Hello,

We build aerial mapping systems: cameras, laser scanners and the software behind them. Our customers now want the aircraft with the sensor, so we need a fixed-wing survey drone that takes off and lands vertically, to fit out and sell as part of our systems. We expect to take 150 a year.

It must carry 5 kg of payload at a take-off mass of no more than 28 kg, and fly for at least two hours with 3 kg on board, at about 21 m/s. Our sensor pods hang from four M5 screws on a 50 x 40 mm pattern. A 450 g mapping camera, 100 x 72 x 42 mm with a lens 56 mm across and 62 mm long, also has to ride on board and look straight down in cruise.

Crews work from field edges. The propellers must clear 100 mm of grass, and two people must be able to take the aircraft apart with ordinary hand keys. Span is limited to 4.4 m, and no piece may be longer than 2.2 m once apart. In hover we want full thrust of at least 1.5 times the take-off weight. Airframe and payload mount should stand 3.5 g in gusts and hard landings.

It will meet rain and dust, so IP54, in air from -10 to 45 °C, and it often stands in full sun. There must be a way to stop every motor, on the ground and by radio, that doesn't depend on the autopilot.

This is a mid-priced product: cost matters, but a cheap airframe that comes back for repair is no use to us. We assume that you have the usual shop for this trade, with machining, sheet and tube work, plastics, composites, printing, electronics and painting in house or close by.

Regards

# The design

Positions are in millimetres: x along the left wing, y from nose to tail, z up from the ground.

**What hover and cruise ask for**

1. **Loads.** 28 kg weighs 275 N, so each of four lift rotors holds 69 N in hover. Gusts and landings multiply loads by 3.5. The 5 kg payload then pulls 5 x 9.81 x 3.5 = 172 N.

2. **Separate lift and cruise drives.** Tilting rotors would save the cruise motor, but each tilt joint would carry full thrust and flexing motor leads, and a stuck one would prevent a landing. I use four fixed rotors and a tail pusher. The price is the drag of four parked propellers. The pusher leaves the nose free for camera and pitot probe.

3. **Wing.** Span is 3.95 m, with chords of 330 mm at the root and 196 mm at the tip: about 1.0 m². At 21 m/s the air's pressure is 270 Pa, so the lift coefficient is 275 / 270 = 1.0. A 3 m wing with the same mean chord would need 1.3, too close to stall. The autopilot is set to start the lift rotors below 19.5 m/s, where the coefficient reaches 275 / 233 = 1.2. The aircraft cruises some 6° nose up, so the camera's shelf is tilted 6°.

**Four rotors that can also steer**

4. **Rotors.** They are 575 mm across and hang under the booms, so thrust presses each motor against its plate instead of pulling on its screws. Their lowest blade tip is about 160 mm above the ground. I estimate 1.9 N m at 4,850 rpm in hover, and 124 N at 3.4 N m flat out. The motors give 2.2 N m continuously and 3.9 N m at peak. Their maker must confirm the two 8 x 16 x 5 bearings for 124 N of axial load.

5. **Cant.** The booms droop 3.3° toward their ends, which tilts the thrust. Per newton this yaws the aircraft by 513 x sin 3.3° = 30 mm, against the rotor's own reaction of 1.9 / 69 = 28 mm. They cancel, so upright rotors could hardly steer. Canting each 7° outward adds 539 x sin 7° = 66 mm. The boom-end rivet holes set this angle.

6. **Booms.** Each is a 32 x 1.5 tube of 6061-T6. At full thrust the front arm sees 124 N x 508 mm / 1,047 mm³ = 60 MPa. All holes lie in the flanks, where bending stress is least. Two M6 bolts, 172 mm apart, draw shoes on the boom against aluminium bushes in the wing.

**Wings that come off at the root**

7. **Joiner and spar.** A 30 x 26 carbon tube carries both wings. At the root it stands alone: 124 N of panel lift x 0.78 m x 3.5 = 339 N m, over 1,155 mm³, is 290 MPa. Just outboard of the joiner the 20 mm spar has a second tube inside; there 196 N m over 637 mm³ gives 310 MPa. Both tubes need most of their fibres lengthwise. Two toggle latches hold each wing, with 300 N each against 30 N of outward pull from the canted rotors.

8. **Skins.** Laminated shells would be lighter, but each needs hand lay-up and holds its mould through a cure. For a mid-priced product I vacuum form ASA: 1 mm on poured foam for the wings, 1.6 mm on plywood frames for the fuselage. White paint limits heating in the sun. Plastic still outgrows carbon: 1,295 mm x 95 µm/m K x 40 K = 5 mm from boom to aileron end. So the spar slides in the ribs outboard of the boom.

9. **Control surfaces.** The wing is 17.5 mm thick at the inner end of the aileron's hinge line and 16.7 mm at the outer, and its trailing edge is straight, so one extruded section serves. With a hinge-moment coefficient of 0.5, an aileron needs 270 x 0.765 x 0.055² x 0.5 = 0.31 N m; its servo gives 0.6. A V-tail needs only two more servos and comes off with two bolts.

**Weight in the right place**

10. **Payload.** Five kilograms at the nose camera's place would move the balance by 5 x 472 / 28 = 84 mm, a third of the mean chord. So the four M5 inserts sit under the belly at y = 703, near the estimated centre of gravity at 685. The nose takes cameras of up to 1 kg.

11. **Legs.** Two 46 x 5 legs of 7075-T6 carry about 77% of the weight; the ventral fin is the third foot. At 3.5 g each leg bends at 370 N x 99 mm / 192 mm³ = 190 MPa, with some twist on top, because the feet stand 48 mm ahead. Both bolt under one 8 mm aluminium bridge, where their moments cancel.

**Power, and stopping it**

12. **Batteries.** Four 6S 25 Ah packs give 44.4 V and 50 Ah, 2.2 kWh. Hover takes 4 x 1.9 N m x 508 rad/s = 3.9 kW, about 95 A with losses. All motors at peak draw 4 x 70 + 55 = 335 A, or 168 A for each pair of packs.

13. **Cruise drive.** With a lift-to-drag ratio of 11.5, drag is 24 N, or 500 W at 21 m/s. At 70% propeller efficiency and 7,000 rpm that is 1.0 N m; the motor gives 1.5. A blade left pointing down would clear the ground by only 269 - 240 = 29 mm. So an encoder behind the motor's shaft lets the controller hold the propeller level for landing; even 40° off, it clears 269 - 240 x sin 40° = 115 mm.

14. **Cables.** Copper bus bars feed each wing by 8 AWG behind the spar; only the cruise branch and the low voltages pass through the power board. Its three low-voltage outlets have 4, 6 and 2 pins, so none of their leads fits another's place. Nose cables keep to the flanks, clear of the packs.

15. **Stop.** A button on the right wing tip and a separate radio receiver lie in the enable loop of both battery switches. Either cuts all five motors without the autopilot. On the nose, the front rotors' tips would turn beside the button, 513 - 288 = 225 mm from the centreline, and could cut a reaching hand. On the wing tip it is 1,903 - 513 - 288 = 1,102 mm clear of them. It is pressed inward, as a push from above could tip the aircraft. Its loop takes two pins of the wing connector, so no motor starts with that wing off.

16. **Sealing.** Gaskets close the hatches. The cruise controller needs air, so it sits behind a bulkhead with a cable seal, in a ventilated and drained tail.

**Making 150 a year**

- Fuselage, skins, hatches and pods: vacuum-formed ASA on simple tools, then trimmed.
- Ailerons and ruddervators: extruded ASA, sawn to length.
- Most frames and ribs, and the floors: laser-cut plywood; the floors' tabs locate their frames. The front leg frame is aluminium, as it takes the landing.
- Fairings, hard points and brackets: sintered PA12, since their curved shapes need no tools.
- Metal: laser-cut plates, turned bushes and boom ends, bent legs and booms.
- Bought: motors, propellers, controllers, servos, packs, carbon tubes, latches, connectors and electronics.

**Assembly and service**

- Bond frames, floor, deck and wiring into one skeleton; set it in the right fuselage half and close with the left.
- Fit tail ring, pusher motor, pylon, fin, fairings and legs.
- Thread the ribs on each spar, hinge the aileron, close the skins and pour the foam with the wing still in its tools.
- Build booms and tail separately; slide on the wings, bolt on the booms, latch the wings and bolt on the tail.
- Fit camera and packs through the main hatch, the rear packs first. Propellers go on last.
- For service, two screws free a pod's cover, and the inlet grille opens to the cruise controller.

**Check against the brief**

- 5 kg within 28 kg: **missed**. I estimate 24.45 kg of pieces with the camera, and 1.0 kg of wiring: 4 m of 8 AWG at 100 g/m, 10 m of 12 AWG at 40 g/m and 0.2 kg of other leads. That is 25.45 kg against a budget of 23.45, so 3.0 kg remains for all payload, camera included. Formed plastic and aluminium in place of laminate cost half of this excess.
- Two hours with 3 kg: **missed** on paper. After a reserve of 20% and two minutes of hover, 1.64 kWh leaves 820 W. The pusher's shaft alone needs some 500 / 0.7 = 720 W before motor losses; at 28 kg and 85% motor efficiency that is 720 / 0.85 = 850 W, 30 W too much even before the electronics.
- 21 m/s: to be tested; the margin to stall is small.
- Thrust: 4 x 124 x cos 7.7° / 275 = 1.8 times the weight by estimate; to be tested.
- 3.5 g: to be tested. On paper the booms' 60 MPa at full thrust stand against a yield of some 240, and the legs' 190, before twist, against some 460. The carbon tubes' maker must confirm their strength for 290 and 310 MPa, and the payload mount's bond is still to be calculated; wing, legs and payload mount need proof loading.
- Span: met, 3.95 m. Longest piece: met, the fuselage at 1.94 m with its probe.
- Grass: met by the lift rotors, which clear about 160 mm; not yet shown for the pusher. It need only turn in the air and is held level for landing; even 40° off, it clears 115 mm. The hold is to be tested: if it fails, a blade can hang to 29 mm, and the shaft needs a detent that parks it level.
- Hand keys: met; latches open by hand, and booms and tail need two hex keys.
- Payload pattern and room for the camera: met. Its straight-down view depends on the true cruise angle: to be tested.
- Independent stop: met, by radio and by a button 1.1 m clear of the blades.
- IP54, full sun and -10 to 45 °C: to be tested.
- Mid price: not costed; this must be done for 150 a year before release.
- Few repairs: not shown; legs, booms and bonded joints need an endurance test over repeated flights and landings.
- Weak spot: the wing connectors carry up to 140 A of their rated 150 A. Their heating at this peak must be measured in air of 45 °C; if they run too hot, larger ones must go in.
- Weak spot: the stop loop passes through the right wing's connector, so a contact lost in flight would stop all five motors. The connector is to be tested under vibration, and a second pair of contacts in parallel, not in the model yet, must be worked out for the loop.

**To do next, not in the model yet; it holds up the release**

- Payload and endurance: work out laminated fuselage and wing skins and lighter fittings that together save 2.0 kg, at a higher price. If the lift-to-drag ratio stays at 11.5, which may take a slightly lower speed, cruise then takes 850 x 26 / 28 = 790 W, leaving 30 W for electronics: to be tested.

design.py (build123d, millimetres) builds the pieces and their assembly, and ends with product, the parts list, where each made piece names the folder of its shop programs. Its other words: bodies: what moves as one, the first standing still; joins: how the copies of a body hold; joints: a tree, each at 0 in the pose drawn; loops: pins that close a linkage; cables: drawn only; order: each copy with the way it comes from, and how far; show: about six seconds of the product at work; carries: the load of its use; yearly: how many are made in a year; spec: the ratings, loads, sizes and flows of such a product; drives: what moves each axis; tools: tool points with their payload; balances: it walks, flies, swims or balances. Part 1 of 4:

FILE: design.py
"""VTOL fixed-wing survey drone: four hanging lift rotors, a tail pusher, ailerons and a V-tail.

x runs along the left wing, y from the nose to the tail, z up from the floor.
"""

import functools
import math

from build123d import *


SHELL = 1.6  # fuselage wall
SKIN = 1.1  # hatch, tail and pod wall
WING_SKIN = 1  # it lies on a foam core all over
TAPE_W, TAPE_T = 25, 0.3  # glass tape in resin, which laps a seam from inside
WALL = 1.3  # sintered fairings and hard points
BOND = 0.1  # glue line
RUN = 0.15  # a side, where a rod turns or slides in a sintered bore
TRIM = 0.08  # a shell ends so far short of a bonded seam
LEAD_IN = 0.5  # chamfer of bores and spigots
SEAM = 0.5  # gap round hatches and covers
RIB_T, FRAME_T = 3, 4
FOAM_T = 3  # under the autopilot
PILOT, PILOT_SMALL = 2.3, 1.7  # for tapping screws 2.9 and 2.2

# Fuselage: y, half width, top, bottom, fullness of the section (0 is an ellipse)
FUSELAGE = (
    (10, 11, 252, 230, 0), (30, 26, 273, 219, 0.01), (80, 57, 312, 197, 0.03), (160, 89, 350, 173, 0.05),
    (260, 108, 375, 158, 0.07), (380, 117, 390, 152, 0.07), (520, 117, 395, 152, 0.07), (680, 107, 388, 160, 0.07),
    (850, 88, 371, 174, 0.07), (1000, 70, 352, 189, 0.07), (1150, 53, 334, 205, 0.06), (1300, 41, 318, 218, 0.04),
    (1450, 35, 308, 226, 0.02), (1600, 33, 304, 232, 0.01), (1720, 32, 301, 237, 0), (1760, 32, 301, 237, 0),
)
NOSE_Y, TAIL_Y = FUSELAGE[0][0], FUSELAGE[-1][0]
NOSE_Z, THRUST_Z, TAIL_R = 241, 269, FUSELAGE[-1][1]
PITOT_D, PITOT_REACH = 6, 105

# Hatches, seen from the side: four corners (y, z) and the two lower corner radii
MAIN_HATCH = (((36, 376), (113, 278), (505, 335), (505, 420)), (10, 35))
AVIONICS_HATCH = (((530, 420), (530, 368), (857, 352), (857, 420)), (12, 12))
SILL_Y, SILL_W, SILL_T, GASKET_T, SQUEEZE = (126, 468), 18, 1.6, 3, 1
SEAT = SKIN + GASKET_T - SQUEEZE  # a gasket's seat, under the outer face
MAIN_HATCH_SCREWS = ((210, 0), (478, 58), (478, -58))  # y, x
AVIONICS_SCREWS = ((552, 0), (815, 0))
HATCH_PULL_Y, HATCH_VENTS = 404, ((312, 361), (394, 363))  # y, z
LUG_D, LUG_H, LUG_SUNK = 13, 15, SKIN + 0.35

# Openings and fittings on the fuselage
INLET, OUTLET = (1220, 277, 72, 32), (1596, 265, 40, 26)  # y, z, length, height
GRILLE_SCREWS = [(INLET[0] + y, INLET[1] + 11.5) for y in (-24, 24)]
SWITCH_AT, STATIC_AT = (1068, 259), (678, 222)  # y, z
CRADLE_SCREWS = ((172, 245), (254, 240))  # y, z
GNSS_Y, BEACON_Y = 1166, 965
WHIP_Y, DRAIN_Y = 900, (1140, 1300)  # under the belly
CHIN_TAPE, BELLY_TAPE, SPINE_TAPE = (30, 168), (258, 1720), (868, 1720)
CAMERA_Y, PORT_L, PORT_RISE, PORT_Z, WINDOW_D = 213, 50, 6, 182, 66  # camera bay
CRADLE_Z, DAMPER_H, DAMPER_PITCH, CAMERA_PITCH, CAMERA_PLATE_T = 240, 10, (116, 56), (84, 56), 2
CAMERA, LENS, CAMERA_TILT, CRADLE_Y = (100, 72, 42), (56, 62), 6, 207  # it looks straight down while the aircraft cruises nose up
PAYLOAD_Y, PAYLOAD_Z, PAYLOAD_PITCH, PAYLOAD_HOLE = 703, 170, (50, 40), 10.5  # belly hard point at the centre of gravity

# Inner structure
ARCH_Y, STOP_Y, HATCH_FRAME_Y, WING_FRAME_Y, BAY_FRAME_Y = 222, 286, 503, 669, 855
CONE_FRAMES = ((1130, 26), (1290, 22), (1480, 22), (1640, 20))  # y, cable hole
FRAME_W, TAB_W = 17, 24
FLOOR_Z, FLOOR_W, DECK_Z, DECK_W, TRAY_Z, TRAY_W = 204, 160, 289, 196, 249, 30
LONGERON_D, LONGERON_FRONT, LONGERON_REAR = 6, (34, 41), (13, 16)  # x and z off the thrust line
PACK, GRIP, GRIP_Z = (80, 200, 68), (60, 14, 12), 16  # 6S 25 Ah; the grips of a front and a rear pack meet
PACK_X, PACK_Y, PACK_Z = PACK[0] / 2 + 0.1, (392, 392 + PACK[1] + 2 * GRIP[1]), FLOOR_Z + FRAME_T
TUNNEL_W, TUNNEL_TOP, STRAP_Y = 168, 285, (335, 470)  # the packs' way through the frames
PRESSER_L, PRESSER_W, PRESSER_Y, PRESSER_Z, PRESSER_SQUEEZE = 100, 20, 600, 252, 1.5  # foam over and beside each rear pack
PACK_PLUG, PACK_SOCKET_AT, PACK_SOCKET_L, PLUG_PITCH = (34, 16, 24), (48, 325), 26, 40  # QS8; x and z in the hatch frame
SWITCH, SWITCH_X, SWITCH_Y = (44, 70, 18), 52, 607
BAR, BAR_Y, BAR_PITCH, BAR_Z = (120, 12, 3), (733, 749), 24, 213.5  # bus bars, plus and minus
LUG_T, LUG_REACH, LUG_TOP = 2, 11.5, 22
HARNESS_X, HARNESS_Z = (92.5, 98), (274, 303)  # the nose's cables keep to the flanks, outside the packs' way
SEAL_WAYS = ((5.5, -4, 5), (-5.5, -4, 5), (0, 0, 2.5), (-4, 6, 3), (4, 6, 3))  # cables through the first cone frame: x, z, d
BOARD, BOARD_MIDDLE, BOARD_T, BOARD_R, BOARD_Y, BOARD_HOLES, STANDOFF_H = (104, 94), 9, 2, 4, 796, (94, 84), 10
BOARD_Z = FLOOR_Z + FRAME_T + STANDOFF_H
XT_PITCH, XT_HOLE = 11, 6.2  # XT90 pins
XT_AT = ((35, -24, -90), (0, 47, 0))  # from the bus bars, to the cruise controller: x, y, turn
HEADER_AT = ((-28, 48), (28, 48), (-44, 30))  # autopilot, servo rail, payload
HEADER_PINS, HEADER_PITCH, HEADER_END = (4, 6, 2), 2.5, 2.45  # JST XH; each rail has its own pin count, so that its lead fits no other header
AUTOPILOT, AUTOPILOT_Y = (44, 90, 22), 590
RADIO, RADIO_X, RECEIVER, SENSOR, SENSOR_Y = (14, 60, 34), 88, (16, 40, 10), (22, 20, 10), 146 - CRADLE_Y

# Legs and ventral fin
LEG_T, LEG_Y, LEG_W, LEG_ROOT, LEG_KNEE, LEG_R, LEG_ANGLE = 5, 422, 46, 16, 89, 30, 68
LEG_L, LEG_RAKE, FOOT_W, FOOT_L, LEG_HOLE = 175, 48, 16, 16, 4.5
LEG_SCREWS = [(x, LEG_Y + y) for x in (26, 46) for y in (-13, 13)]
LEG_FRAME_Y, LEG_FRAME_TOP, BRIDGE_L, BRIDGE_T, BRIDGE_Z, BRIDGE_TABS = (394, 446), 290, 172, 8, 190.5, (-68, 0, 68)
COLLAR, COLLAR_END, COLLAR_ANGLE = ((-4, 88, 34), (2.5, 64, 21)), (54, 16), 26  # off the flank, length, height; its end on the knee
FIN_SOLE, FIN_FLANGE = 12, 1.6  # the sole is solid, to wear
FIN_SPIGOT_Y, FIN_SPIGOT_D, FIN_SPIGOT_TOP, FIN_VENTS = 1635, 18, 258, (1540, 1605)  # its flat lies against the last cone frame
FIN = (  # z, nose, tail, thickness
    (0, 1688, 1757, 9), (80, 1621, 1736, 13), (160, 1552, 1714, 17), (196, 1518, 1705, 19), (220, 1489, 1700, 25), (235, 1463, 1700, 35), (250, 1432, 1703, 48),
)

# Wing: x, leading edge, trailing edge, thickness, camber
WING = ((150, 560, 890, 44, 11.5), (1850, 694, 890, 26, 7))
WING_Z, ROOT_X, TIP_X, WING_TE = 297, WING[0][0], WING[1][0], WING[0][2]
FAIRING = ((150, 0, 0), (140, 0.45, 0.5), (130, 0.85, 3), (120, 1, 7), (109, 1, 12), (96, 1, 16), (82, 1, 19), (68, 1, 21))  # x, share of the hull's taper, swell
FAIRING_TAPER = 0.095
TIP_R, WINGLET_ANGLE, WINGLET_L, SPIGOT = 60, 68, 172, 12
TIP_BEND = ((0, 694, 890, 26, 7), (17, 701, 890, 24, 6), (34, 714, 890, 20, 4), (51, 732, 891, 15, 2), (68, 754, 892, 10, 0))  # by angle
WINGLET = ((0, 754, 892, 10, 0), (WINGLET_L - 8, 880, 940, 4.5, 0), (WINGLET_L, 896, 942, 2.5, 0))  # above the bend
WINGLET_HOLLOW = 110
TONGUE = (802, 56, 4, 10)  # winglet's tongue: y, width, thickness, depth
JOINER_AT, JOINER_D, JOINER_BORE, JOINER_HALF, SLEEVE_D = (690, 10.5), 30, 26, 525, 32
SPAR_AT, SPAR_D, SPAR_END, OUTER_SPAR_D, SPAR_LAP = (745, 7.5), 20, 1330, 16, 100
DOUBLER_X, SPAR_FLOAT = (440, 880), 10  # a second tube in the spar where the joiner ends; spar and hinge rod stand out of the last rib
PIN_AT, PIN_D, PIN_HALF = (800, 7), 12, 186  # incidence tube
DUCT_AT, CONNECTOR, DUCT_W, DUCT_H = (774, 8), (32, 16), 30, (18, 12)  # cable way behind the spar, inboard and outboard of the boom
ROOT_RIB_W, RIB_END = 40, 866
LATCH_Y, LATCH_PAD, LATCH_PIVOT, KEEPER_HOOK = (626, 821), (40, 20), 12, -5  # toggle latch 50 x 18 and its catch plate, from the wing joint
LATCH_SCREWS, KEEPER_SCREWS = [(LATCH_PIVOT + x, 0) for x in (8, 22)], [(KEEPER_HOOK - 7, y) for y in (-5, 5)]
AILERON_X, AILERON_Y, AILERON_Z, AILERON_R, AILERON_DROOP, AILERON_THROW = (1040, 1805), 835, 5, 8, 18, 20
AILERON_GAP = 2.5  # at each end
RIB_X = (AILERON_X[0] - AILERON_GAP - RIB_T, AILERON_X[1] + AILERON_GAP)
HINGE_D, HINGE_LUGS, LUG_W = 3, (-128, 128), 5
COVE = 5  # the skins end so far ahead of a hinge line
AILERON_SERVO = (1140, 789)
STOP_BUTTON, STOP_WAY, STOP_WAY_D = (53, 782, 7), (782, 10.5), 6  # on the right wing tip: out from the wing's end, y, z; its lead's way through the wing: y, z

# Tail: distance along the panel, leading edge, trailing edge, thickness, camber
TAIL = ((25, 1474, 1760, 24, 0), (424, 1627, 1760, 16, 0))
TAIL_Z, DIHEDRAL, TAIL_TE = 332, 9.5, TAIL[0][2]
RUDDER_S, RUDDER_Y, RUDDER_R, RUDDER_DROOP, RUDDER_THROW = (38, 411), 1710, 6, 15, 25
TAIL_SPAR_Y, TAIL_SPAR_D, TAIL_SPAR_S, TAIL_RIB_S, RUDDER_SERVO, TAIL_DUCT_Y = 1668, 8, 4, 240, (130, 1622), 1590
PYLON = ((284, 1372, 1756, 50), (300, 1416, 1754, 42), (310, 1440, 1752, 36), (319, 1456, 1750, 34))  # z, nose, tail, thickness
PYLON_Z, TAIL_BOLTS, TAIL_SEAT_Z = PYLON[-1][0], (1512, 1630), 343
TAIL_PLUG, TAIL_NOSE_L, PYLON_PEG_D = (10, 16, 8), 8, 6
END_PLATE = ((1622, 0), (1748, 138), (1787, 138), (1776, -48), (1688, -48))  # y, height above the panel
END_PLATE_S, END_PLATE_LEAN, END_PLATE_T, END_PLATE_SCREWS = 432, 6, 4, (1650, 1698)

# Servo bay and linkage
SERVO, SERVO_X, SERVO_OUT, SERVO_Z, SERVO_EARS = (33, 30, 10), -6, -7, 7.5, 38
BAY, COVER_T, COVER_PITCH = (58, 50), 1, (50, 42)
ARM_X, ARM_T, ARM_L, BALL_W, LINK_L, ROD_IN = 15, 3, 17, 6, 15, 7

# Booms and pods
BOOM_X, BOOM_Y, BOOM_Z, BOOM_D, BOOM_WALL = 513, 672, 267, 32, 1.5
BOOM_FLAT, BOOM_SLOPE, BOOM_BEND_R, BOOM_REACH = 172, 3.3, 250, 368  # level half length, droop, bend, on to a motor
BOOM_BOLTS, BOOM_RIB_W, BOOM_RIB_Y, BOSS_D = (653, 825), 36, (625, 850), 14
BOLT_SEATS = (30, 17)  # above the chord plane
SHOE_L, SHOE_R, SHOE_W, SHOE_DROP, SHOE_TOP = 24, 20, 22, 8, 296  # a boom hangs on two shoes
BUSH_D, BUSH_BORE, BUSH_FLANGE = 10, 6.6, (20, 2)  # in the wing, round each boom bolt
RIVET_D, RIVET_HOLE, END_RIVET_Y = 4, 4.1, -98
SIDE_PLATE_W, SIDE_PLATE_T, PHASE_Y, PHASE_HOLE = 26, 2, 782, 13
LIFT_ESC, LIFT_ESC_Y, ESC_EARS, ESC_EAR_T = (35, 84, 20), 718, 92, 2.5  # on the boom's flanks, under the wing
BOOM_PLUG, BOOM_PLUG_Z = (16, 28), 284.5
SADDLE = ((508, 17.5, 285, 249, 0), (545, 19, 292, 242, 0.03), (590, 21, 310, 224, 0.1), (640, 22, 315, 219, 0.13))
POD = (  # from the motor axis toward the tip, as FUSELAGE
    (-150, 17.3, 17.3, -17.3, 0), (-135, 17.3, 17.3, -17.3, 0), (-120, 17.8, 17.6, -17.6, 0), (-100, 20.5, 19, -19, 0.01),
    (-70, 29, 22, -22, 0.03), (-35, 39, 25, -25, 0.04), (0, 43, 26, -26, 0.04), (30, 41, 24.5, -24.5, 0.04),
    (55, 34.5, 20.5, -20.5, 0.03), (75, 24.5, 15, -15, 0.02), (88, 13.5, 9, -9, 0), (95, 5, 3.6, -3.6, 0),
)
ROTOR_CANT, ROTOR_ANGLES = 7, (30, 23, -4, 0)  # front left, front right, rear left, rear right
TUBE_END, PLUG_IN, PLUG_OUT, PLUG_BORE, PLUG_COLLAR, PLUG_ROOM = -78, 40, 38, 16, 6, (24, 36)
PLATE_T, PLATE_END, PLUG_SCREWS = 4, 44, [(x, y) for x in (-11.5, 11.5) for y in (-64, -48)]
POD_SCREW_Y, POST_D, POST_PIN = (-56, 68), 8, 5

# Motors and propellers
LIFT_D, LIFT_H, CRUISE_D, CRUISE_H, MOTOR_PCD, HUB_PCD, MOTOR_LEAD_RIM = 70, 38, 58, 47, 30, 20, 9
LIFT_LEADS_Y = LIFT_D / 2 - MOTOR_LEAD_RIM
ROTOR_D, ROTOR_PITCH, PUSHER_D, PUSHER_PITCH, PUSHER_ANGLE = 575, 255, 480, 250, 0  # the pusher is parked level
HUB_D, HUB_H, CLAMP_T, PUSHER_HUB_H = 32, 10, 2, 13
BLADE = ((0.03, 0.075, 0.36), (0.1, 0.085, 0.27), (0.2, 0.14, 0.15), (0.32, 0.18, 0.1), (0.5, 0.165, 0.085), (0.7, 0.13, 0.08), (0.88, 0.088, 0.08), (0.97, 0.055, 0.09), (1, 0.025, 0.14))  # radius and chord in radii, thickness in chords
FIREWALL_L, FIREWALL_T, FIREWALL_WALL, PHASE_HOLE_AT, FIREWALL_HOLES = 16, 4, 3, 19, (14, 4.5, 11)
RING_L, RING_T, SHOULDER_T, RIM_HEAD_HOLE = 36, 1.5, 1.5, 6.5  # the firewall's seat in the tail cone
RIM_SCREWS, RIM_SCREW_AT = (30, -30, 150, -150), 9  # the firewall's screws: angles, and distance from the tail's end
CRUISE_ESC, CRUISE_ESC_Y = (28, 70, 16), INLET[0]

SIDES = (1, -1)  # left, right


# Lines of the airframe

@functools.cache
def curvatures(rows):
    """Second derivatives of the natural splines through a table's columns."""
    steps = [b[0] - a[0] for a, b in zip(rows, rows[1:])]
    out = []
    for column in list(zip(*rows))[1:]:
        bend = [0.0] * len(rows)
        for _ in range(60):
            for k in range(1, len(rows) - 1):
                a, b = steps[k - 1], steps[k]
                kink = (column[k + 1] - column[k]) / b - (column[k] - column[k - 1]) / a
                bend[k] = (6 * kink - a * bend[k - 1] - b * bend[k + 1]) / (2 * (a + b))
        out.append(bend)
    return out


def blend(rows, at):
    """A table's row at any station, on fair curves through its rows."""
    k = sum(row[0] < at for row in rows[1:-1])
    step = rows[k + 1][0] - rows[k][0]
    t = (at - rows[k][0]) / step
    return [(1 - t) * a + t * b + step**2 / 6 * (((1 - t) ** 3 - 1 + t) * bend[k] + (t**3 - t) * bend[k + 1])
            for a, b, bend in zip(rows[k][1:], rows[k + 1][1:], curvatures(rows))]


def hull_spot(y, turn, rows=FUSELAGE):
    """Point and outward normal of a streamlined body; turn 0 is its left flank, pi / 2 its spine."""
    def at(y, a):
        half, top, bottom, full = blend(rows, y)
        r = 1 + full * math.sin(2 * a) ** 2
        return Vector(half * r * math.cos(a), y, (top + bottom) / 2 + (top - bottom) / 2 * r * math.sin(a))
    along, around = at(y + 0.1, turn) - at(y - 0.1, turn), at(y, turn + 0.001) - at(y, turn - 0.001)
    return at(y, turn), along.cross(around).normalized()


def hull_point(y, turn, inset, rows=FUSELAGE):
    point, n = hull_spot(y, turn, rows)
    return point - Vector(n.X, 0, n.Z) * (inset / (n.X**2 + n.Z**2))


def hull_section(y, inset, rows=FUSELAGE, seam=math.pi):
    points = [hull_point(y, seam + k * math.pi / 14, inset, rows) for k in range(28)]
    return Wire([Edge.make_spline(points, periodic=True, parameters=list(range(29)))])


@functools.cache
def hull(inset, start, end, rows=FUSELAGE, seam=math.pi):
    """The body between two stations, made smaller all round by inset."""
    count = min(max(round((end - start) / 10), 6), 36)
    stations = [start + (end - start) * (1 - math.cos(math.pi * k / count)) / 2 for k in range(count + 1)]
    return Solid.make_loft([hull_section(y, inset, rows, seam) for y in stations])


@functools.cache
def hull_wall(outer, inner, start, end):
    """The fuselage's wall between two insets, open at both ends."""
    flanks = [hull(inset, start, end).faces().filter_by(GeomType.BSPLINE)[0] for inset in (outer, inner)]
    rims = [Face(hull_section(y, outer), [hull_section(y, inner)]) for y in (start, end)]
    return Solid(Shell(flanks + rims))


def halving(too_low, low, high):
    for _ in range(30):
        middle = (low + high) / 2
        low, high = (middle, high) if too_low(middle) else (low, middle)
    return low


def on_flank(y, z, side=1):
    """The plane that touches the fuselage's flank there; its z points out."""
    point, n = hull_spot(y, halving(lambda a: hull_spot(y, a)[0].Z < z, -math.pi / 2, math.pi / 2))
    return Plane((side * point.X, y, point.Z), z_dir=(side * n.X, n.Y, n.Z))


def on_spine(y, x=0):
    point, n = hull_spot(y, halving(lambda a: hull_spot(y, a)[0].X > x, 0, math.pi))
    return Plane(point, x_dir=(n.Z, 0, -n.X), z_dir=n)


def on_keel(y):
    point, n = hull_spot(y, -math.pi / 2)
    return Plane(point, x_dir=(1, 0, 0), z_dir=n)


def under_belly(x, y):
    """A level plane just under the belly; its z points down."""
    point = hull_spot(y, halving(lambda a: hull_spot(y, a)[0].X < abs(x), -math.pi / 2, 0))[0]
    return Plane((x, y, point.Z - 1.2), z_dir=(0, 0, -1))


def foil_point(row, s, inset=0, tail=SKIN + BOND):
    """(y, z) on an aerofoil (nose, tail, thickness, camber); s runs from -1 along the underside to 1 at the upper trailing edge."""
    nose, end, thick, camber = row
    def at(s):
        u = s * s
        half = 5 * thick * (0.2969 * abs(s) - 0.126 * u - 0.3516 * u**2 + 0.2843 * u**3 - 0.1036 * u**4) + tail * u
        return Vector(nose + (end - nose) * u, 5.2 * camber * u * (1 - u) * (1 - u / 2) + math.copysign(half, s))
    way = (at(s + 0.0001) - at(s - 0.0001)).normalized()
    return at(s) + Vector(way.Y, -way.X) * inset


def foil_s(row, y):
    return math.sqrt((y - row[0]) / (row[1] - row[0]))


def foil_wire(points):
    return Wire([Edge.make_spline(points, parameters=list(range(len(points)))), Edge.make_line(points[-1], points[0])])


def foil(row, inset=0, end=None, tail=SKIN + BOND, nose=0):
    """An aerofoil's outline in the XY plane, cut off square at end; its nose lies further in by nose."""
    last = foil_s(row, end) if end else 1
    points = [foil_point(row, s, inset + nose * (abs(s) < 0.3), tail) for s in (last * k / 16 for k in range(-16, 17))]
    for k in (0, -1):
        points[k] = Vector(end or row[1], points[k].Y)
    return foil_wire(points)


def panel(rows, start, stop, inset=0, end=None, nose=0):
    """A straight-tapered wing or tail panel between two stations along x."""
    return Solid.make_loft([Plane.YZ.offset(x) * foil(blend(rows, x), inset, end, nose=nose) for x in (start, stop)], ruled=True)


def skin_of(rows):
    return WING_SKIN if rows is WING else SKIN


def on_panel(rows, x, y, face, side=1):
    """The plane that touches a panel's upper (1) or lower (-1) face; its z points up, its x outboard."""
    row = blend(rows, x)
    point, under = (foil_point(row, face * foil_s(row, y), inset) for inset in (0, 1))
    up = (point - under) * face
    return Plane((side * x, point.X, point.Y), x_dir=(side, 0, 0), z_dir=(0, up.X, up.Y))


def foil_room(row, wall=WALL, end=None):
    """The hollow of a slender aerofoil, a wall inside it."""
    nose, tail, thick, camber = row
    return foil((nose + 2.5 * wall, tail - 2 * wall, thick - 1.7 * wall, camber), 0, end, SKIN + BOND - 0.85 * wall)


def strut(rows, section=foil):
    """An upright fairing through level aerofoil sections (z, nose, tail, thickness)."""
    return Solid.make_loft([Plane((0, 0, z), x_dir=(0, 1, 0)) * section((a, b, t, 0)) for z, a, b, t in rows])


def peg(plane, d, start, end):
    """A cylinder along a plane's z."""
    return Solid.make_cylinder(d / 2, end - start, plane.offset(start))


def lead_in(plane, d, mouth, way=1):
    """The chamfer of a bore that opens at mouth, toward (1) or against (-1) a plane's z."""
    inside = Plane(plane.offset(mouth - way * 2 * LEAD_IN).origin, z_dir=plane.z_dir * way)
    return Solid.make_cone(d / 2 - LEAD_IN, d / 2 + 1.2 * LEAD_IN, 2.2 * LEAD_IN, inside)


def across(y, z):
    """The plane whose z runs along the span through (y, z)."""
    return Plane((0, y, z), x_dir=(0, 1, 0), z_dir=(1, 0, 0))


def upright(x, y):
    return Plane((x, y, 0))


def flank_at(way, reach):
    """A place on the left (1) or right (-1) flank of a tube along y; its z points out."""
    return Rot(0, 90 * way, 0) * Pos(0, 0, reach)


def hatch_outline(hatch, gap=0):
    """A hatch's opening seen from the side, made smaller by gap."""
    corners, radii = hatch
    with BuildSketch() as outline:
        Polygon(*corners, align=None)
        for corner, radius in zip(corners[1:3], radii):
            fillet(outline.vertices().sort_by_distance(corner)[0], radius)
        if gap:
            offset(amount=-gap)
    return outline.face()


def seam_z(y, hatch=MAIN_HATCH):
    (y0, z0), (y1, z1) = hatch[0][1:3]
    return z0 + (z1 - z0) * (y - y0) / (y1 - y0)


def longeron_at(y):
    t = (y - BAY_FRAME_Y) / (CONE_FRAMES[-1][0] + FRAME_T - BAY_FRAME_Y)
    x, z = (a + (b - a) * t for a, b in zip(LONGERON_FRONT, LONGERON_REAR))
    return [Vector(i * x, y, THRUST_Z + j * z) for i in SIDES for j in SIDES]


# Places

WING_AT = Pos(0, 0, WING_Z)
TAIL_AT = {side: Pos(0, 0, TAIL_Z) * Rot(0, -side * DIHEDRAL, 0) for side in SIDES}
TIP_AT = lambda angle: Pos(TIP_X, 0, TIP_R) * Rot(0, -angle, 0) * Pos(0, 0, -TIP_R)
STOP_SEAT = Plane((-TIP_X - STOP_BUTTON[0], STOP_BUTTON[1], STOP_BUTTON[2]), z_dir=(-1, 0, 0))  # on the right wing
PLATE_PLANE = Plane(Pos(END_PLATE_S, 0, 0) * Rot(0, DIHEDRAL + END_PLATE_LEAN, 0) * Location(Plane.YZ))  # on the left panel
LATCH_PLANES = {side: [on_panel(WING, ROOT_X, y, 1, side).offset(0.5) for y in LATCH_Y] for side in SIDES}
LEG_TOP = BRIDGE_Z
KNEE_AT = Pos(LEG_KNEE, LEG_Y, LEG_TOP - LEG_T - LEG_R)
LEG_PLANE = Plane(KNEE_AT * Rot(0, LEG_ANGLE, 0) * Pos(0, 0, LEG_R))  # underside of the left leg's shank
PODS = [Pos(side * BOOM_X, BOOM_Y + way * BOOM_FLAT, BOOM_Z) * Rot(0, 0, 90 - 90 * way) * Rot(-BOOM_SLOPE, 0, 0)
        * Pos(0, BOOM_REACH, 0) * Rot(0, ROTOR_CANT * side * way, 0) for way in (-1, 1) for side in SIDES]
LIFT_MOTORS = [pod * Pos(0, 0, -PLATE_T) * Rot(0, 180, 0) for pod in PODS]
LIFT_BELLS = [motor * Rot(0, 0, -angle) for motor, angle in zip(LIFT_MOTORS, ROTOR_ANGLES)]
CRUISE_MOTOR = Pos(0, TAIL_Y, THRUST_Z) * Rot(-90, 0, 0)
CRUISE_BELL = CRUISE_MOTOR * Rot(0, 0, PUSHER_ANGLE)
BOARD_AT = Pos(0, BOARD_Y, BOARD_Z)
XT_PLACES = [BOARD_AT * Pos(x, y, BOARD_T) * Rot(0, 0, turn) for x, y, turn in XT_AT]
PACKS = [Pos(side * PACK_X, y, PACK_Z) * Rot(0, 0, turn) for y, turn in zip(PACK_Y, (0, 180)) for side in SIDES]
CRADLE_AT = Pos(0, CRADLE_Y, CRADLE_Z) * Rot(CAMERA_TILT, 0, 0)
DAMPERS = [(i * DAMPER_PITCH[0] / 2, j * DAMPER_PITCH[1] / 2) for i in SIDES for j in SIDES]
BAR_HOLES = [(k * BAR_PITCH, 0) for k in range(-2, 3)]  # boom, string, power board, string, boom
CAMERA_SCREWS = [(i * CAMERA_PITCH[0] / 2, j * CAMERA_PITCH[1] / 2) for i in SIDES for j in SIDES]
PAYLOAD_SCREWS = [(i * PAYLOAD_PITCH[0] / 2, PAYLOAD_Y + j * PAYLOAD_PITCH[1] / 2) for i in SIDES for j in SIDES]
RIM_PLANES = [Plane(Rot(0, 0, angle) * Pos(TAIL_R, 0, -RIM_SCREW_AT) * Rot(0, 90, 0)) for angle in RIM_SCREWS]  # about the firewall
POD_SEATS = [Plane(point, x_dir=(1, 0, 0), z_dir=n) for point, n in (hull_spot(y, math.pi / 2, POD) for y in POD_SCREW_Y)]  # about a pod's bottom
POST_Y = [seat.origin.Y - seat.z_dir.Y / seat.z_dir.Z * (seat.origin.Z - PLATE_T) for seat in POD_SEATS]
MOTOR_SCREWS = [(MOTOR_PCD / 2 * math.cos(a), MOTOR_PCD / 2 * math.sin(a)) for a in (math.radians(45 + 90 * k) for k in range(4))]
HUB_SCREWS = [(x * HUB_PCD / MOTOR_PCD, y * HUB_PCD / MOTOR_PCD) for x, y in MOTOR_SCREWS]
BOARD_SCREWS = [(i * BOARD_HOLES[0] / 2, BOARD_MIDDLE + j * BOARD_HOLES[1] / 2) for i in SIDES for j in SIDES]
COVER_SCREWS = [(i * COVER_PITCH[0] / 2, j * COVER_PITCH[1] / 2) for i in SIDES for j in SIDES]
ESC_SCREWS = [(0, way * ESC_EARS / 2) for way in SIDES]
CLINCH = {3: (4.2, 6.3, 1.5), 5: (6.4, 8.7, 2)}  # self-clinching nuts: hole, body, height


class Linkage:
    """A servo in its bay and the parallelogram that joins its arm to a control surface's horn."""

    def __init__(self, frame, rows, bay, hinge, span, angle, sunk, side):
        self.side = side
        self.plane = on_panel(rows, *bay, -1, side).offset(sunk)
        self.bay = frame * Location(self.plane)
        shaft = self.plane.from_local_coords((0, side * SERVO_OUT, SERVO_Z))
        self.length = math.hypot(hinge[0] - shaft.Y, hinge[1] - shaft.Z)
        self.rise = math.degrees(math.atan2(hinge[1] - shaft.Z, hinge[0] - shaft.Y))
        self.servo = self.bay * Pos(SERVO_X, 0, SERVO_Z) * Rot(90 - 90 * side, 0, 0)
        self.surface = frame * Pos(side * sum(span) / 2, *hinge) * Rot(-angle, 0, 0)
        self.hinge = frame * Pos(side * sum(span) / 2, *hinge)
        x, flip = side * (bay[0] + ARM_X), Rot(0, 0, 90 - 90 * side)
        self.horn = frame * Pos(x, *hinge) * Rot(-angle, 0, 0)
        self.arm = frame * Pos(x, shaft.Y, shaft.Z) * Rot(self.rise - angle, 0, 0) * flip
        self.eyes = [at * Pos(0, 0, -ARM_L) * Rot(0, 90, 0) for at in (self.arm, self.horn * Rot(self.rise, 0, 0) * flip)]
        self.balls = [eye * Pos(0, 0, (ARM_T + BALL_W) / 2) for eye in self.eyes]
        a, b = (ball.position for ball in self.balls)
        self.axis = Plane(self.balls[0]).z_dir
        self.links = [Location(Plane(p, x_dir=q - p, z_dir=self.axis)) for p, q in ((a, b), (b, a))]
        self.rod_length = round(self.length - 2 * (LINK_L - ROD_IN))
        self.rod = self.links[0] * Pos((self.length + self.rod_length) / 2, 0, 0) * Rot(0, 90, 0)
        self.cover = self.bay * Pos(0, 0, COVER_T / 2) * Rot(90 - 90 * side, 0, 0) * Pos(0, 0, -COVER_T / 2)


AILERONS = [Linkage(WING_AT, WING, AILERON_SERVO, (AILERON_Y, AILERON_Z), AILERON_X, AILERON_DROOP, WING_SKIN - SKIN, side) for side in SIDES]
RUDDERS = [Linkage(TAIL_AT[side], TAIL, RUDDER_SERVO, (RUDDER_Y, 0), RUDDER_S, RUDDER_DROOP, 0.5, side) for side in SIDES]
LINKAGES = AILERONS + RUDDERS


# Fuselage

def shell_windows(side):
    """What is routed out of a fuselage half, seen from the side."""
    belly = [blend(FUSELAGE, CAMERA_Y + way * PORT_L / 2)[2] for way in (-1, 1)]
    with BuildSketch() as port:  # camera port
        Polygon((CAMERA_Y - PORT_L / 2, belly[0] - 20), (CAMERA_Y + PORT_L / 2, belly[1] - 20),
                (CAMERA_Y + PORT_L / 2, belly[1] + PORT_RISE), (CAMERA_Y - PORT_L / 2, belly[0] + PORT_RISE), align=None)
        fillet(port.vertices(), 8.5)
    with BuildSketch() as small:
        with Locations((LEG_Y, LEG_TOP - LEG_T / 2 - 0.5)):
            RectangleRounded(LEG_W + 4, LEG_T + 4, 3.5)
        for (y, z), d in ((JOINER_AT, SLEEVE_D + 0.3), (PIN_AT, PIN_D + 0.3), (DUCT_AT, 26)):
            with Locations((y, WING_Z + z)):
                Circle(d / 2)
        for y, z, length, height in (INLET, OUTLET) if side > 0 else ():
            with Locations((y, z)):
                RectangleRounded(length, height, 5)
    return [hatch_outline(MAIN_HATCH), hatch_outline(AVIONICS_HATCH), port.face()], small.faces()


def seam_holes():
    """Holes on the centre line, through both halves and their tape: plane and diameter."""
    holes = [(on_spine(y), 8) for y in (BEACON_Y, GNSS_Y, TAIL_DUCT_Y)]
    holes += [(Plane(on_spine(y).origin), PYLON_PEG_D + 2 * BOND) for y in TAIL_BOLTS]
    return holes + [(under_belly(0, FIN_SPIGOT_Y), FIN_SPIGOT_D + 2 * BOND), (on_keel(WHIP_Y), 6.5), *((on_keel(y), 4) for y in DRAIN_Y)]


def shell_holes(side):
    """Drilled holes of a fuselage half: plane and diameter."""
    holes = [(on_flank(y, z, side), 3.2) for y, z in CRADLE_SCREWS] + seam_holes()
    holes += [(under_belly(x, y), PAYLOAD_HOLE) for x, y in PAYLOAD_SCREWS if side * x > 0]
    holes += [(Plane(CRUISE_MOTOR * Location(plane)), RIM_HEAD_HOLE) for plane in RIM_PLANES if side * plane.origin.X > 0]
    return holes + ([(on_flank(*SWITCH_AT), 10.2), (on_flank(*STATIC_AT), 5.2)] if side > 0 else [])


def fuselage_half(side):
    with BuildPart() as half:
        add(hull_wall(0, SHELL, NOSE_Y + TRIM, TAIL_Y))
        split(bisect_by=Plane.YZ.offset(TRIM))
        with BuildSketch(Plane.YZ):
            for faces in shell_windows(side):
                add(faces)
        extrude(amount=150, both=True, mode=Mode.SUBTRACT)
        if side < 0:
            mirror(about=Plane.YZ, mode=Mode.REPLACE)
        add([peg(plane, d, -5, 3) for plane, d in shell_holes(side)], mode=Mode.SUBTRACT)
    return half.part


def make_fuselage_left():
    return fuselage_half(1)


def make_fuselage_right():
    return fuselage_half(-1)


def seam_tape(span, face):
    """Laps the halves' seam along the spine (1) or the keel (-1)"""
    with BuildPart() as tape:
        add(hull_wall(SHELL + BOND, SHELL + BOND + TAPE_T, NOSE_Y + TRIM, TAIL_Y))
        with Locations((0, sum(span) / 2, TRAY_Z + face * 100)):
            Box(TAPE_W, span[1] - span[0], 200, mode=Mode.INTERSECT)
        add([peg(plane, d + 1, -6, 3) for plane, d in seam_holes()], mode=Mode.SUBTRACT)
    return tape.part


def hatch(outline, start, end, holes):
    with BuildPart() as lid:
        add(hull_wall(0, SKIN, start, end))
        with BuildSketch(Plane.YZ):
            add(hatch_outline(outline, SEAM))
        extrude(amount=150, both=True, mode=Mode.INTERSECT)
        add([peg(plane, d, -5, 3) for plane, d in holes], mode=Mode.SUBTRACT)
    return lid.part


MAIN_HATCH_HOLES = ([(on_spine(*at), 5.5) for at in MAIN_HATCH_SCREWS] + [(on_spine(HATCH_PULL_Y), 5.2)]
                    + [(on_flank(y, z, side), 3) for y, z in HATCH_VENTS for side in SIDES])
AVIONICS_HOLES = [(on_spine(*at), 5.5) for at in AVIONICS_SCREWS]
MAIN_HATCH_SPAN, AVIONICS_SPAN = (70, 515), (520, 867)


def make_main_hatch():
    return hatch(MAIN_HATCH, *MAIN_HATCH_SPAN, MAIN_HATCH_HOLES)


def make_avionics_hatch():
    return hatch(AVIONICS_HATCH, *AVIONICS_SPAN, AVIONICS_HOLES)


def seam_band(hatch, outer, inner, low, high):
    """A band round a hatch's opening, between two insets and two distances inside its edge."""
    span = MAIN_HATCH_SPAN if hatch is MAIN_HATCH else AVIONICS_SPAN
    with BuildPart() as band:
        add(hull_wall(outer, inner, span[0] - SILL_W, span[1] + SILL_W))
        with BuildSketch(Plane.YZ):
            add(hatch_outline(hatch, low))
            add(hatch_outline(hatch, high), mode=Mode.SUBTRACT)
        extrude(amount=150, both=True, mode=Mode.INTERSECT)
    return band.part


@functools.cache
def sill(hatch, frame_y):
    """Bonded under an opening's edge and stepped down for the gasket; it ends at a frame"""
    with BuildPart() as flange:
        add(seam_band(hatch, SHELL + BOND, SEAT + SILL_T, -SILL_W / 2, SILL_W / 2))
        add(seam_band(hatch, SKIN, SEAT, 0, SILL_W / 2 + 0.5), mode=Mode.SUBTRACT)
        split(bisect_by=Plane.XZ.offset(BOND - frame_y))
    return flange.part


def make_front_sill():
    return split(sill(MAIN_HATCH, HATCH_FRAME_Y), Plane.XZ.offset(BOND - SILL_Y[0]))


def make_rear_sill():
    return split(sill(MAIN_HATCH, HATCH_FRAME_Y), Plane.XZ.offset(-BOND - SILL_Y[1]), Keep.BOTTOM)


@functools.cache
def make_sill_left():
    with BuildPart() as half:
        add(sill(MAIN_HATCH, HATCH_FRAME_Y))
        split(bisect_by=Plane.XZ.offset(-SILL_Y[0]), keep=Keep.BOTTOM)
        split(bisect_by=Plane.XZ.offset(-SILL_Y[1]))
        split(bisect_by=Plane.YZ)
    return half.part


def make_sill_right():
    return mirror(make_sill_left(), Plane.YZ)


def make_bay_sill():
    return sill(AVIONICS_HATCH, BAY_FRAME_Y)


def gasket(hatch):
    """Foam tape at its free thickness, which hatch and sill squeeze by a third"""
    return seam_band(hatch, SKIN - SQUEEZE / 2, SEAT + SQUEEZE / 2, 2.5, SILL_W / 2 - 0.5)


def hatch_lug(at, face_y):
    """A boss for a hatch screw's insert, on a bracket that is bonded to a frame's face."""
    seat = on_spine(*at).offset(-LUG_SUNK)
    root = seat.offset(-LUG_H + 5).origin
    way = math.copysign(1, root.Y - face_y)
    rim = hull_point(face_y, halving(lambda a: hull_spot(face_y, a)[0].X > root.X, 0, math.pi), SHELL + FRAME_W / 2 + 3.5)
    with BuildPart() as lug:
        with BuildSketch(Plane.XZ.offset(-face_y - way * 2)):
            with Locations((rim.X, rim.Z)):
                Rectangle(9, 9)
        with BuildSketch(Plane.XZ.offset(-root.Y)):
            with Locations((root.X, root.Z)):
                Rectangle(7, 7)
        loft()
        add(peg(seat, LUG_D, -LUG_H, 0))
        with Locations(Pos(rim.X, face_y + way * 1.5, rim.Z) * Rot(0, math.degrees(math.atan2(seat.z_dir.X, seat.z_dir.Z)), 0)):
            Box(30, 3, 12)
        add([peg(seat, 6, -10, 1), peg(seat, 5.4, -LUG_H - 1, 0), lead_in(seat, 6, 0)], mode=Mode.SUBTRACT)
    return lug.part


def make_nose_lug():
    return hatch_lug(MAIN_HATCH_SCREWS[0], ARCH_Y)


def make_hatch_lug_left():
    return hatch_lug(MAIN_HATCH_SCREWS[1], HATCH_FRAME_Y)


def make_hatch_lug_right():
    return mirror(make_hatch_lug_left(), Plane.YZ)


def make_bay_lug_front():
    return hatch_lug(AVIONICS_SCREWS[0], HATCH_FRAME_Y + FRAME_T)


def make_bay_lug_rear():
    return hatch_lug(AVIONICS_SCREWS[1], BAY_FRAME_Y)


NOSE_PROFILE = ((PITOT_D / 2 + 0.05, -12), (7.8, -12), (8.5, -11.3), (8.5, 0), (FUSELAGE[0][1], 0), (FUSELAGE[0][1], 0.5), (4.2, NOSE_Y), (PITOT_D / 2 + 0.05, NOSE_Y))


def make_nose_tip():
    """Closes the nose and carries the pitot probe; its axis is z, the shoulder on z = 0."""
    with BuildPart() as tip:
        with BuildSketch(Plane.XZ):
            Polygon(*NOSE_PROFILE, align=None)
        revolve(axis=Axis.Z)
    return tip.part


def frame_face(y, inset=0):
    """The room inside the shell at a frame, drawn flat: X across, Y up."""
    snug = y if y < HATCH_FRAME_Y else y + FRAME_T
    return Face(Plane.XZ.offset(-snug).to_local_coords(hull_section(snug, SHELL + BOND + inset)))


def frame_outline(y):
    """A frame's edge, notched for the seam tapes."""
    with BuildSketch() as notches:
        with Locations((0, THRUST_Z)):
            Rectangle(TAPE_W + 2, 300, align=(Align.CENTER, Align.CENTER if y > SPINE_TAPE[0] else Align.MAX))
        add(frame_face(y, TAPE_T + BOND), mode=Mode.SUBTRACT)
    with BuildSketch() as outline:
        add(frame_face(y))
        add(notches.sketch, mode=Mode.SUBTRACT)
    return outline.sketch


def frame_at(y):
    return Location(Plane.XZ.offset(-y - FRAME_T))


def mortises(z, *xs, thick=FRAME_T):
    """Slots for a plate's tabs."""
    with BuildSketch() as slots:
        with Locations(*[(x, z + thick / 2) for x in xs]):
            Rectangle(TAB_W + 2 * BOND, thick + 2 * BOND)
    return slots.sketch


FLOOR_TABS, DECK_TABS = (-32, 32), (-40, 40)


def make_arch_frame():
    """Spans the camera bay; notched for the sills."""
    with BuildSketch() as notches:
        with Locations((0, seam_z(ARCH_Y + FRAME_T / 2))):
            Rectangle(300, SILL_W + 2)
        add(frame_face(ARCH_Y, SEAT + SILL_T - SHELL), mode=Mode.SUBTRACT)
    with BuildPart() as frame:
        with BuildSketch():
            add(frame_face(ARCH_Y, -BOND))
            add(frame_face(ARCH_Y, FRAME_W), mode=Mode.SUBTRACT)
            add(notches.sketch, mode=Mode.SUBTRACT)
            with Locations((0, CRADLE_Z + FRAME_T + 5)):
                Rectangle(300, 200, align=(Align.CENTER, Align.MAX), mode=Mode.SUBTRACT)
            with Locations(*[(side * HARNESS_X[0], HARNESS_Z[0]) for side in SIDES]):
                Circle(4.5, mode=Mode.SUBTRACT)
        extrude(amount=FRAME_T)
    return frame.part


def make_stop_frame():
    """The front packs stop against it; the camera's lens comes out through its notch."""
    with BuildPart() as frame:
        with BuildSketch():
            add(frame_outline(STOP_Y))
            with Locations((0, PACK_Z + GRIP_Z - 2)):
                Rectangle(300, 200, align=(Align.CENTER, Align.MIN), mode=Mode.SUBTRACT)
            add(mortises(FLOOR_Z, *FLOOR_TABS), mode=Mode.SUBTRACT)
            with Locations((0, FLOOR_Z - 19)):
                SlotOverall(90, 20, mode=Mode.SUBTRACT)
            with Locations((0, FLOOR_Z + 2 * FRAME_T)):
                RectangleRounded(LENS[0] + 4, 100, 3, align=(Align.CENTER, Align.MIN), mode=Mode.SUBTRACT)
        extrude(amount=FRAME_T)
    return frame.part


def tunnel(top):
    """The way through a frame for the floor and the packs."""
    with BuildSketch() as way:
        with Locations((0, FLOOR_Z - BOND)):
            RectangleRounded(TUNNEL_W, top - FLOOR_Z + BOND, 2.5, align=(Align.CENTER, Align.MIN))
    return way.sketch


def leg_frame(y, slot_w):
    """Takes the leg bridge's load up both flanks, whose slots carry the nose's cables."""
    with BuildPart() as frame:
        with BuildSketch():
            add(frame_outline(y))
            with Locations((0, LEG_FRAME_TOP)):
                Rectangle(300, 200, align=(Align.CENTER, Align.MIN), mode=Mode.SUBTRACT)
            add(tunnel(LEG_FRAME_TOP + 10), mode=Mode.SUBTRACT)
            add(mortises(BRIDGE_Z, *BRIDGE_TABS, thick=BRIDGE_T), mode=Mode.SUBTRACT)
            with Locations(*[(side * HARNESS_X[1], HARNESS_Z[0] - 18) for side in SIDES]):
                SlotOverall(52, slot_w, rotation=90, mode=Mode.SUBTRACT)
            if y < LEG_Y:
                with Locations((0, BRIDGE_Z - 17)):
                    SlotOverall(110, 18, mode=Mode.SUBTRACT)
        extrude(amount=FRAME_T)
    return frame.part


def make_front_leg_frame():
    """The feet stand ahead of the bridge, so this one takes the landing, and is metal."""
    return leg_frame(LEG_FRAME_Y[0], 16)


def make_rear_leg_frame():
    return leg_frame(LEG_FRAME_Y[1], 10)


def make_leg_bridge():
    """Both legs bear on its underside, so their bending moments cancel in metal and their holes lie inboard of the worst."""
    with BuildPart() as bridge:
        with BuildSketch():
            Rectangle(BRIDGE_L, LEG_FRAME_Y[1] - LEG_FRAME_Y[0] - FRAME_T - 2 * BOND)
            with Locations(*[(x, 0) for x in BRIDGE_TABS]):
                Rectangle(TAB_W, LEG_FRAME_Y[1] + FRAME_T - LEG_FRAME_Y[0])
            with Locations(*[(side * x, y - LEG_Y) for side in SIDES for x, y in LEG_SCREWS]):
                Circle(LEG_HOLE / 2, mode=Mode.SUBTRACT)
        extrude(amount=BRIDGE_T)
    return bridge.part


def make_payload_seat():
    """Four M5 inserts on one level, bonded to the belly and to the wing frame."""
    start, top = WING_FRAME_Y + FRAME_T, PAYLOAD_Z + 13
    end, width = 2 * PAYLOAD_Y - start, PAYLOAD_PITCH[0] + 22
    with BuildPart() as room:
        with Locations((0, PAYLOAD_Y, top)):
            Box(width - 4, end - start - 4, 60)
        add(hull(SHELL + BOND + 2, start - 20, end + 20), mode=Mode.INTERSECT)
        add([peg(upright(*at), 19, 100, 300) for at in PAYLOAD_SCREWS], mode=Mode.SUBTRACT)
    with BuildPart() as notch:  # for the belly tape
        with Locations((0, PAYLOAD_Y, top)):
            Box(TAPE_W + 2, end - start + 2, 60, align=(Align.CENTER, Align.CENTER, Align.MAX))
        add(hull(SHELL + 2 * BOND + TAPE_T, start - 20, end + 20), mode=Mode.SUBTRACT)
    with BuildPart() as seat:
        with Locations((0, PAYLOAD_Y, top)):
            Box(width, end - start, 60, align=(Align.CENTER, Align.CENTER, Align.MAX))
        add(hull(SHELL + BOND, start - 20, end + 20), mode=Mode.INTERSECT)
        add([room.part, notch.part], mode=Mode.SUBTRACT)
        for at in PAYLOAD_SCREWS:
            add([peg(upright(*at), PAYLOAD_HOLE, 100, PAYLOAD_Z), peg(upright(*at), 6, PAYLOAD_Z, PAYLOAD_Z + 10), lead_in(upright(*at), 6, PAYLOAD_Z, -1)], mode=Mode.SUBTRACT)
    return seat.part


def ring_frame(y, window_z, relief):
    """A full frame: the floor and the packs pass below its cross bar."""
    with BuildSketch() as window:
        add(frame_face(y, FRAME_W))
        with Locations((0, window_z)):
            Rectangle(300, 200, align=(Align.CENTER, Align.MIN), mode=Mode.INTERSECT)
        fillet(window.vertices().group_by(Axis.Y)[0], 6)
    with BuildPart() as frame:
        with BuildSketch():
            add(frame_outline(y))
            add(window.sketch, mode=Mode.SUBTRACT)
            add(tunnel(TUNNEL_TOP), mode=Mode.SUBTRACT)
            add(mortises(DECK_Z, *DECK_TABS), mode=Mode.SUBTRACT)
            with Locations((0, FLOOR_Z - 20)):
                SlotOverall(80, 18, mode=Mode.SUBTRACT)
            add(relief, mode=Mode.SUBTRACT)
        extrude(amount=FRAME_T)
    return frame.part


def make_hatch_frame():
    """Its panel holds the packs' sockets, where a hand reaches them through the main hatch."""
    with BuildSketch() as relief:
        with Locations(*[(side * PACK_SOCKET_AT[0], PACK_SOCKET_AT[1]) for side in SIDES]):
            Rectangle(PLUG_PITCH + PACK_PLUG[0] + 2 * BOND, PACK_PLUG[1] + 2 * BOND)
        with Locations(*[(side * HARNESS_X[1], HARNESS_Z[1]) for side in SIDES]):
            Circle(5)
    return ring_frame(HATCH_FRAME_Y, PACK_SOCKET_AT[1] + 20, relief.sketch)


def make_wing_frame():
    with BuildSketch() as relief:  # the bay sill lies on its arch
        with Locations((0, seam_z(WING_FRAME_Y, AVIONICS_HATCH) - SILL_W / 2 - 1)):
            Rectangle(300, 100, align=(Align.CENTER, Align.MIN))
        add(frame_face(WING_FRAME_Y, SEAT + SILL_T - SHELL), mode=Mode.SUBTRACT)
    return ring_frame(WING_FRAME_Y, DECK_Z + FRAME_T + 5, relief.sketch)


def bulkhead(y, hole, slots=None, more=()):
    with BuildPart() as frame:
        with BuildSketch():
            add(frame_outline(y))
            with Locations(*[(p.X, p.Z) for p in longeron_at(y + FRAME_T / 2)]):
                Circle(LONGERON_D / 2 + 0.15, mode=Mode.SUBTRACT)
            for x, z, d in ((0, THRUST_Z + 3, hole), *more):
                with Locations((x, z)):
                    Circle(d / 2, mode=Mode.SUBTRACT)
            if slots:
                add(slots, mode=Mode.SUBTRACT)
        extrude(amount=FRAME_T)
    return frame.part


def make_bay_frame():
    return bulkhead(BAY_FRAME_Y, 64, mortises(FLOOR_Z, *FLOOR_TABS), ((0, THRUST_Z + 61, 36), (-58, THRUST_Z, 32), (58, THRUST_Z, 32)))


def make_cone_frame_a():
    """Walls the ventilated tail off from the dry bays; its one hole takes the cable seal."""
    return bulkhead(*CONE_FRAMES[0], mortises(TRAY_Z, 0))


def make_cone_frame_b():
    return bulkhead(*CONE_FRAMES[1], mortises(TRAY_Z, 0))


def make_cone_frame_c():
    return bulkhead(*CONE_FRAMES[2])


def make_cone_frame_d():
    return bulkhead(*CONE_FRAMES[3])


def tabs(start, end, xs):
    """Tabs through the frames at both ends of a plate."""
    with BuildSketch() as ends:
        with Locations(*[(x, y) for x in xs for y in (start - FRAME_T / 2, end + FRAME_T / 2)]):
            Rectangle(TAB_W, FRAME_T)
    return ends.sketch

def make_battery_floor():
    """Carries the packs and the power board; the legs' screws are reached through it."""
    start, half, waist, rear = STOP_Y + FRAME_T, FLOOR_W / 2, PACK_Y[1] + PACK[1] / 2, BOARD[0] / 2 + 8
    with BuildPart() as floor:
        with BuildSketch():
            Polygon((-half, start), (half, start), (half, waist), (rear, BAY_FRAME_Y), (-rear, BAY_FRAME_Y), (-half, waist), align=None)
            add(tabs(start, BAY_FRAME_Y, FLOOR_TABS))
            with Locations(*[(side * PACK_X, y) for side in SIDES for y in (345, 560, 630)]):
                RectangleRounded(46, 54, 10, mode=Mode.SUBTRACT)
            with Locations((0, BOARD_Y + BOARD_MIDDLE)):
                RectangleRounded(64, 60, 10, mode=Mode.SUBTRACT)
            with Locations(*[(x, BOARD_Y + y) for x, y in BOARD_SCREWS]):
                Circle(1.7, mode=Mode.SUBTRACT)
            with Locations(*[(side * x, y) for side in SIDES for x, y in LEG_SCREWS]):
                Circle(4.5, mode=Mode.SUBTRACT)
        extrude(amount=FRAME_T)
    return floor.part


def make_avionics_deck():
    start = HATCH_FRAME_Y + FRAME_T
    with BuildPart() as deck:
        with BuildSketch():
            with Locations((0, (start + WING_FRAME_Y) / 2)):
                Rectangle(DECK_W, WING_FRAME_Y - start)
            add(tabs(start, WING_FRAME_Y, DECK_TABS))
            with Locations(*[(side * SWITCH_X, start + 34) for side in SIDES]):
                RectangleRounded(52, 36, 10, mode=Mode.SUBTRACT)
        extrude(amount=FRAME_T)
    return deck.part


def make_controller_tray():
    """Holds the cruise controller in the air from the inlet."""
    start, end = CONE_FRAMES[0][0] + FRAME_T, CONE_FRAMES[1][0]
    with BuildPart() as tray:
        with BuildSketch():
            with Locations((0, (start + end) / 2)):
                Rectangle(TRAY_W, end - start)
            add(tabs(start, end, (0,)))
        extrude(amount=FRAME_T)
    return tray.part


def presser(back, face):
    """A foam pad at its free size, with a ramp ahead: a rear pack slides in along it, and has room to swell. X runs aft."""
    with BuildPart() as pad:
        with BuildSketch():
            Polygon(*back, (PRESSER_L / 2, face), (30 - PRESSER_L / 2, face), (-PRESSER_L / 2, face + 7), align=None)
        extrude(amount=PRESSER_W)
    return pad.part


def make_top_presser():
    """Bonded under the deck."""
    return presser([(-PRESSER_L / 2, DECK_Z), (PRESSER_L / 2, DECK_Z)], PACK_Z + PACK[2] - PRESSER_SQUEEZE)


def make_side_presser():
    """Bonded to the flank."""
    back = [(y, on_flank(PRESSER_Y + y, PRESSER_Z + PRESSER_W / 2).origin.X - SHELL) for y in (-PRESSER_L / 2, 0, PRESSER_L / 2)]
    return presser(back, PACK_X + PACK[0] / 2 - PRESSER_SQUEEZE)


def make_bus_carrier():
    """Holds the bus bars apart; its front wall stops the rear packs and keeps them off the bars. The floor is z = 0."""
    front, rear, seat = PACK_Y[1] + PACK[1] / 2 + 2 * BOND, BAR_Y[1] + BAR[1] / 2 + 2, BAR_Z - PACK_Z
    with BuildPart() as carrier:
        with Locations((0, front, 0)):
            Box(BAR[0] + 4, rear - front, seat + 2, align=(Align.CENTER, Align.MIN, Align.MIN))
            Box(BAR[0] + 4, 4, seat + LUG_TOP, align=(Align.CENTER, Align.MIN, Align.MIN))
        with Locations((0, sum(BAR_Y) / 2, 0)):
            Box(BAR[0] + 4, 2, seat + LUG_TOP, align=(Align.CENTER, Align.CENTER, Align.MIN))
        with Locations(*[(0, y, seat - BOND) for y in BAR_Y]):
            Box(BAR[0] + 2 * RUN, BAR[1] + 2 * RUN, BAR[2], align=(Align.CENTER, Align.CENTER, Align.MIN), mode=Mode.SUBTRACT)
            with Locations(*BAR_HOLES):
                Cylinder(5, 7.6, mode=Mode.SUBTRACT)
    return carrier.part


def make_bus_bar():
    with BuildPart() as bar:
        with BuildSketch():
            RectangleRounded(*BAR[:2], 2)
            with Locations(*BAR_HOLES):
                Circle(CLINCH[5][0] / 2, mode=Mode.SUBTRACT)
        extrude(amount=BAR[2])
    return bar.part


def make_autopilot_pad():
    with BuildPart() as pad:
        with BuildSketch():
            RectangleRounded(*AUTOPILOT[:2], 4)
        extrude(amount=FOAM_T)
    return pad.part


def make_camera_cradle():
    """Screwed through both flanks; its shelf is tilted, and open aft, so that the camera slides out."""
    shelf = Plane(CRADLE_AT)
    seats = [on_flank(y, z, side).offset(-SHELL - 0.1) for side in SIDES for y, z in CRADLE_SCREWS]
    inner = [seat.offset(-17).origin for seat in seats]
    corners = [shelf.to_local_coords(inner[k]) for k in (0, 1, 3, 2)]
    with BuildPart() as cradle:
        with BuildSketch(shelf):
            Polygon(*[(p.X, p.Y + reach) for p, reach in zip(corners, (-9, 8, 8, -9))], align=None)
            with Locations((0, SENSOR_Y + 6)):
                RectangleRounded(34, 40, 5)
            Circle(LENS[0] / 2 + 3, mode=Mode.SUBTRACT)
            Rectangle(LENS[0] + 6, 100, align=(Align.CENTER, Align.MIN), mode=Mode.SUBTRACT)
            with Locations(*DAMPERS):
                Circle(2.25, mode=Mode.SUBTRACT)
        extrude(amount=FRAME_T)
        add([peg(upright(p.X, p.Y), 12, CRADLE_Z - 4, CRADLE_Z + 10.5) for p in inner])
        add([peg(seat, 10, -18, 0) for seat in seats])
        add([peg(seat, PILOT, -11, 1) for seat in seats], mode=Mode.SUBTRACT)
    return cradle.part


def make_camera_plate():
    """Stays on the camera; four nuts, reached from the hatch, hold it on the dampers."""
    with BuildPart() as plate:
        with BuildSketch():
            RectangleRounded(DAMPER_PITCH[0] + 16, CAMERA[1], 6)
            Circle(LENS[0] / 2 + 1, mode=Mode.SUBTRACT)
            with Locations(*CAMERA_SCREWS, *DAMPERS):
                Circle(2.25, mode=Mode.SUBTRACT)
        extrude(amount=CAMERA_PLATE_T)
    return plate.part


def make_camera_port():
    """Closes the belly opening and seats the window."""
    with BuildPart() as port:
        with Locations((0, CAMERA_Y, PORT_Z + 3)):
            Cylinder(43, 40, align=(Align.CENTER, Align.CENTER, Align.MAX))
        add(hull(SHELL + BOND, CAMERA_Y - 60, CAMERA_Y + 60), mode=Mode.INTERSECT)
        add([peg(upright(0, CAMERA_Y), 60, 100, 200), peg(upright(0, CAMERA_Y), WINDOW_D + 2 * BOND, PORT_Z, 200),
             lead_in(upright(0, CAMERA_Y), WINDOW_D + 2 * BOND, PORT_Z + 3)], mode=Mode.SUBTRACT)
    return port.part


GRILLE_OUT, GRILLE_IN = 0.4, SHELL + 1


def grille(opening, slots, screws=()):
    y, z, length, height = opening
    band, gap = (7, 2 * RUN) if screws else (0, BOND)
    with BuildPart() as vent:
        add(hull_wall(-GRILLE_OUT, GRILLE_IN, y - length, y + length))
        with BuildSketch(Plane.YZ):
            with Locations((y, z)):
                RectangleRounded(length - 2 * gap, height - 2 * gap, 5 - gap)
            with Locations((y, z - band / 2)), GridLocations((length - 6) / slots, 0, slots, 1):
                SlotOverall(height - 8 - band, 5, rotation=70, mode=Mode.SUBTRACT)
        extrude(amount=100, mode=Mode.INTERSECT)
        for at in screws:
            add(peg(on_flank(*at), 3.2, -5, 3), mode=Mode.SUBTRACT)
    return vent.part


def make_inlet_grille():
    """It is also the cruise controller's hatch."""
    return grille(INLET, 6, GRILLE_SCREWS)


def make_grille_bracket():
    """Bonded inside, over the inlet"""
    y, z, length, height = INLET
    with BuildPart() as bracket:
        for outer, low, high in ((SHELL + BOND, z + height / 2 + 1.5, 8), (GRILLE_IN + BOND, z + 7.5, 13)):
            with BuildPart():
                add(hull_wall(outer, outer + 2, y - length, y + length))
                with Locations((0, y, low)):
                    Box(100, length - 12, high, align=(Align.MIN, Align.CENTER, Align.MIN), mode=Mode.INTERSECT)
        add([peg(on_flank(*at), 7, -11, -GRILLE_IN - 1) for at in GRILLE_SCREWS])
        add([peg(on_flank(*at), PILOT, -12, 0) for at in GRILLE_SCREWS], mode=Mode.SUBTRACT)
    return bracket.part


def make_outlet_grille():
    return grille(OUTLET, 3)


def spine_seat(y, d):
    """A flat seat on the spine for a round fitting."""
    with BuildPart() as seat:
        add(peg(on_spine(y), d, -10, 1.5))
        add([hull(-BOND, y - 40, y + 40), peg(on_spine(y), 8, -12, 3)], mode=Mode.SUBTRACT)
    return seat.part


def make_antenna_seat():
    return spine_seat(GNSS_Y, 32)


def make_beacon_seat():
    return spine_seat(BEACON_Y, 18)
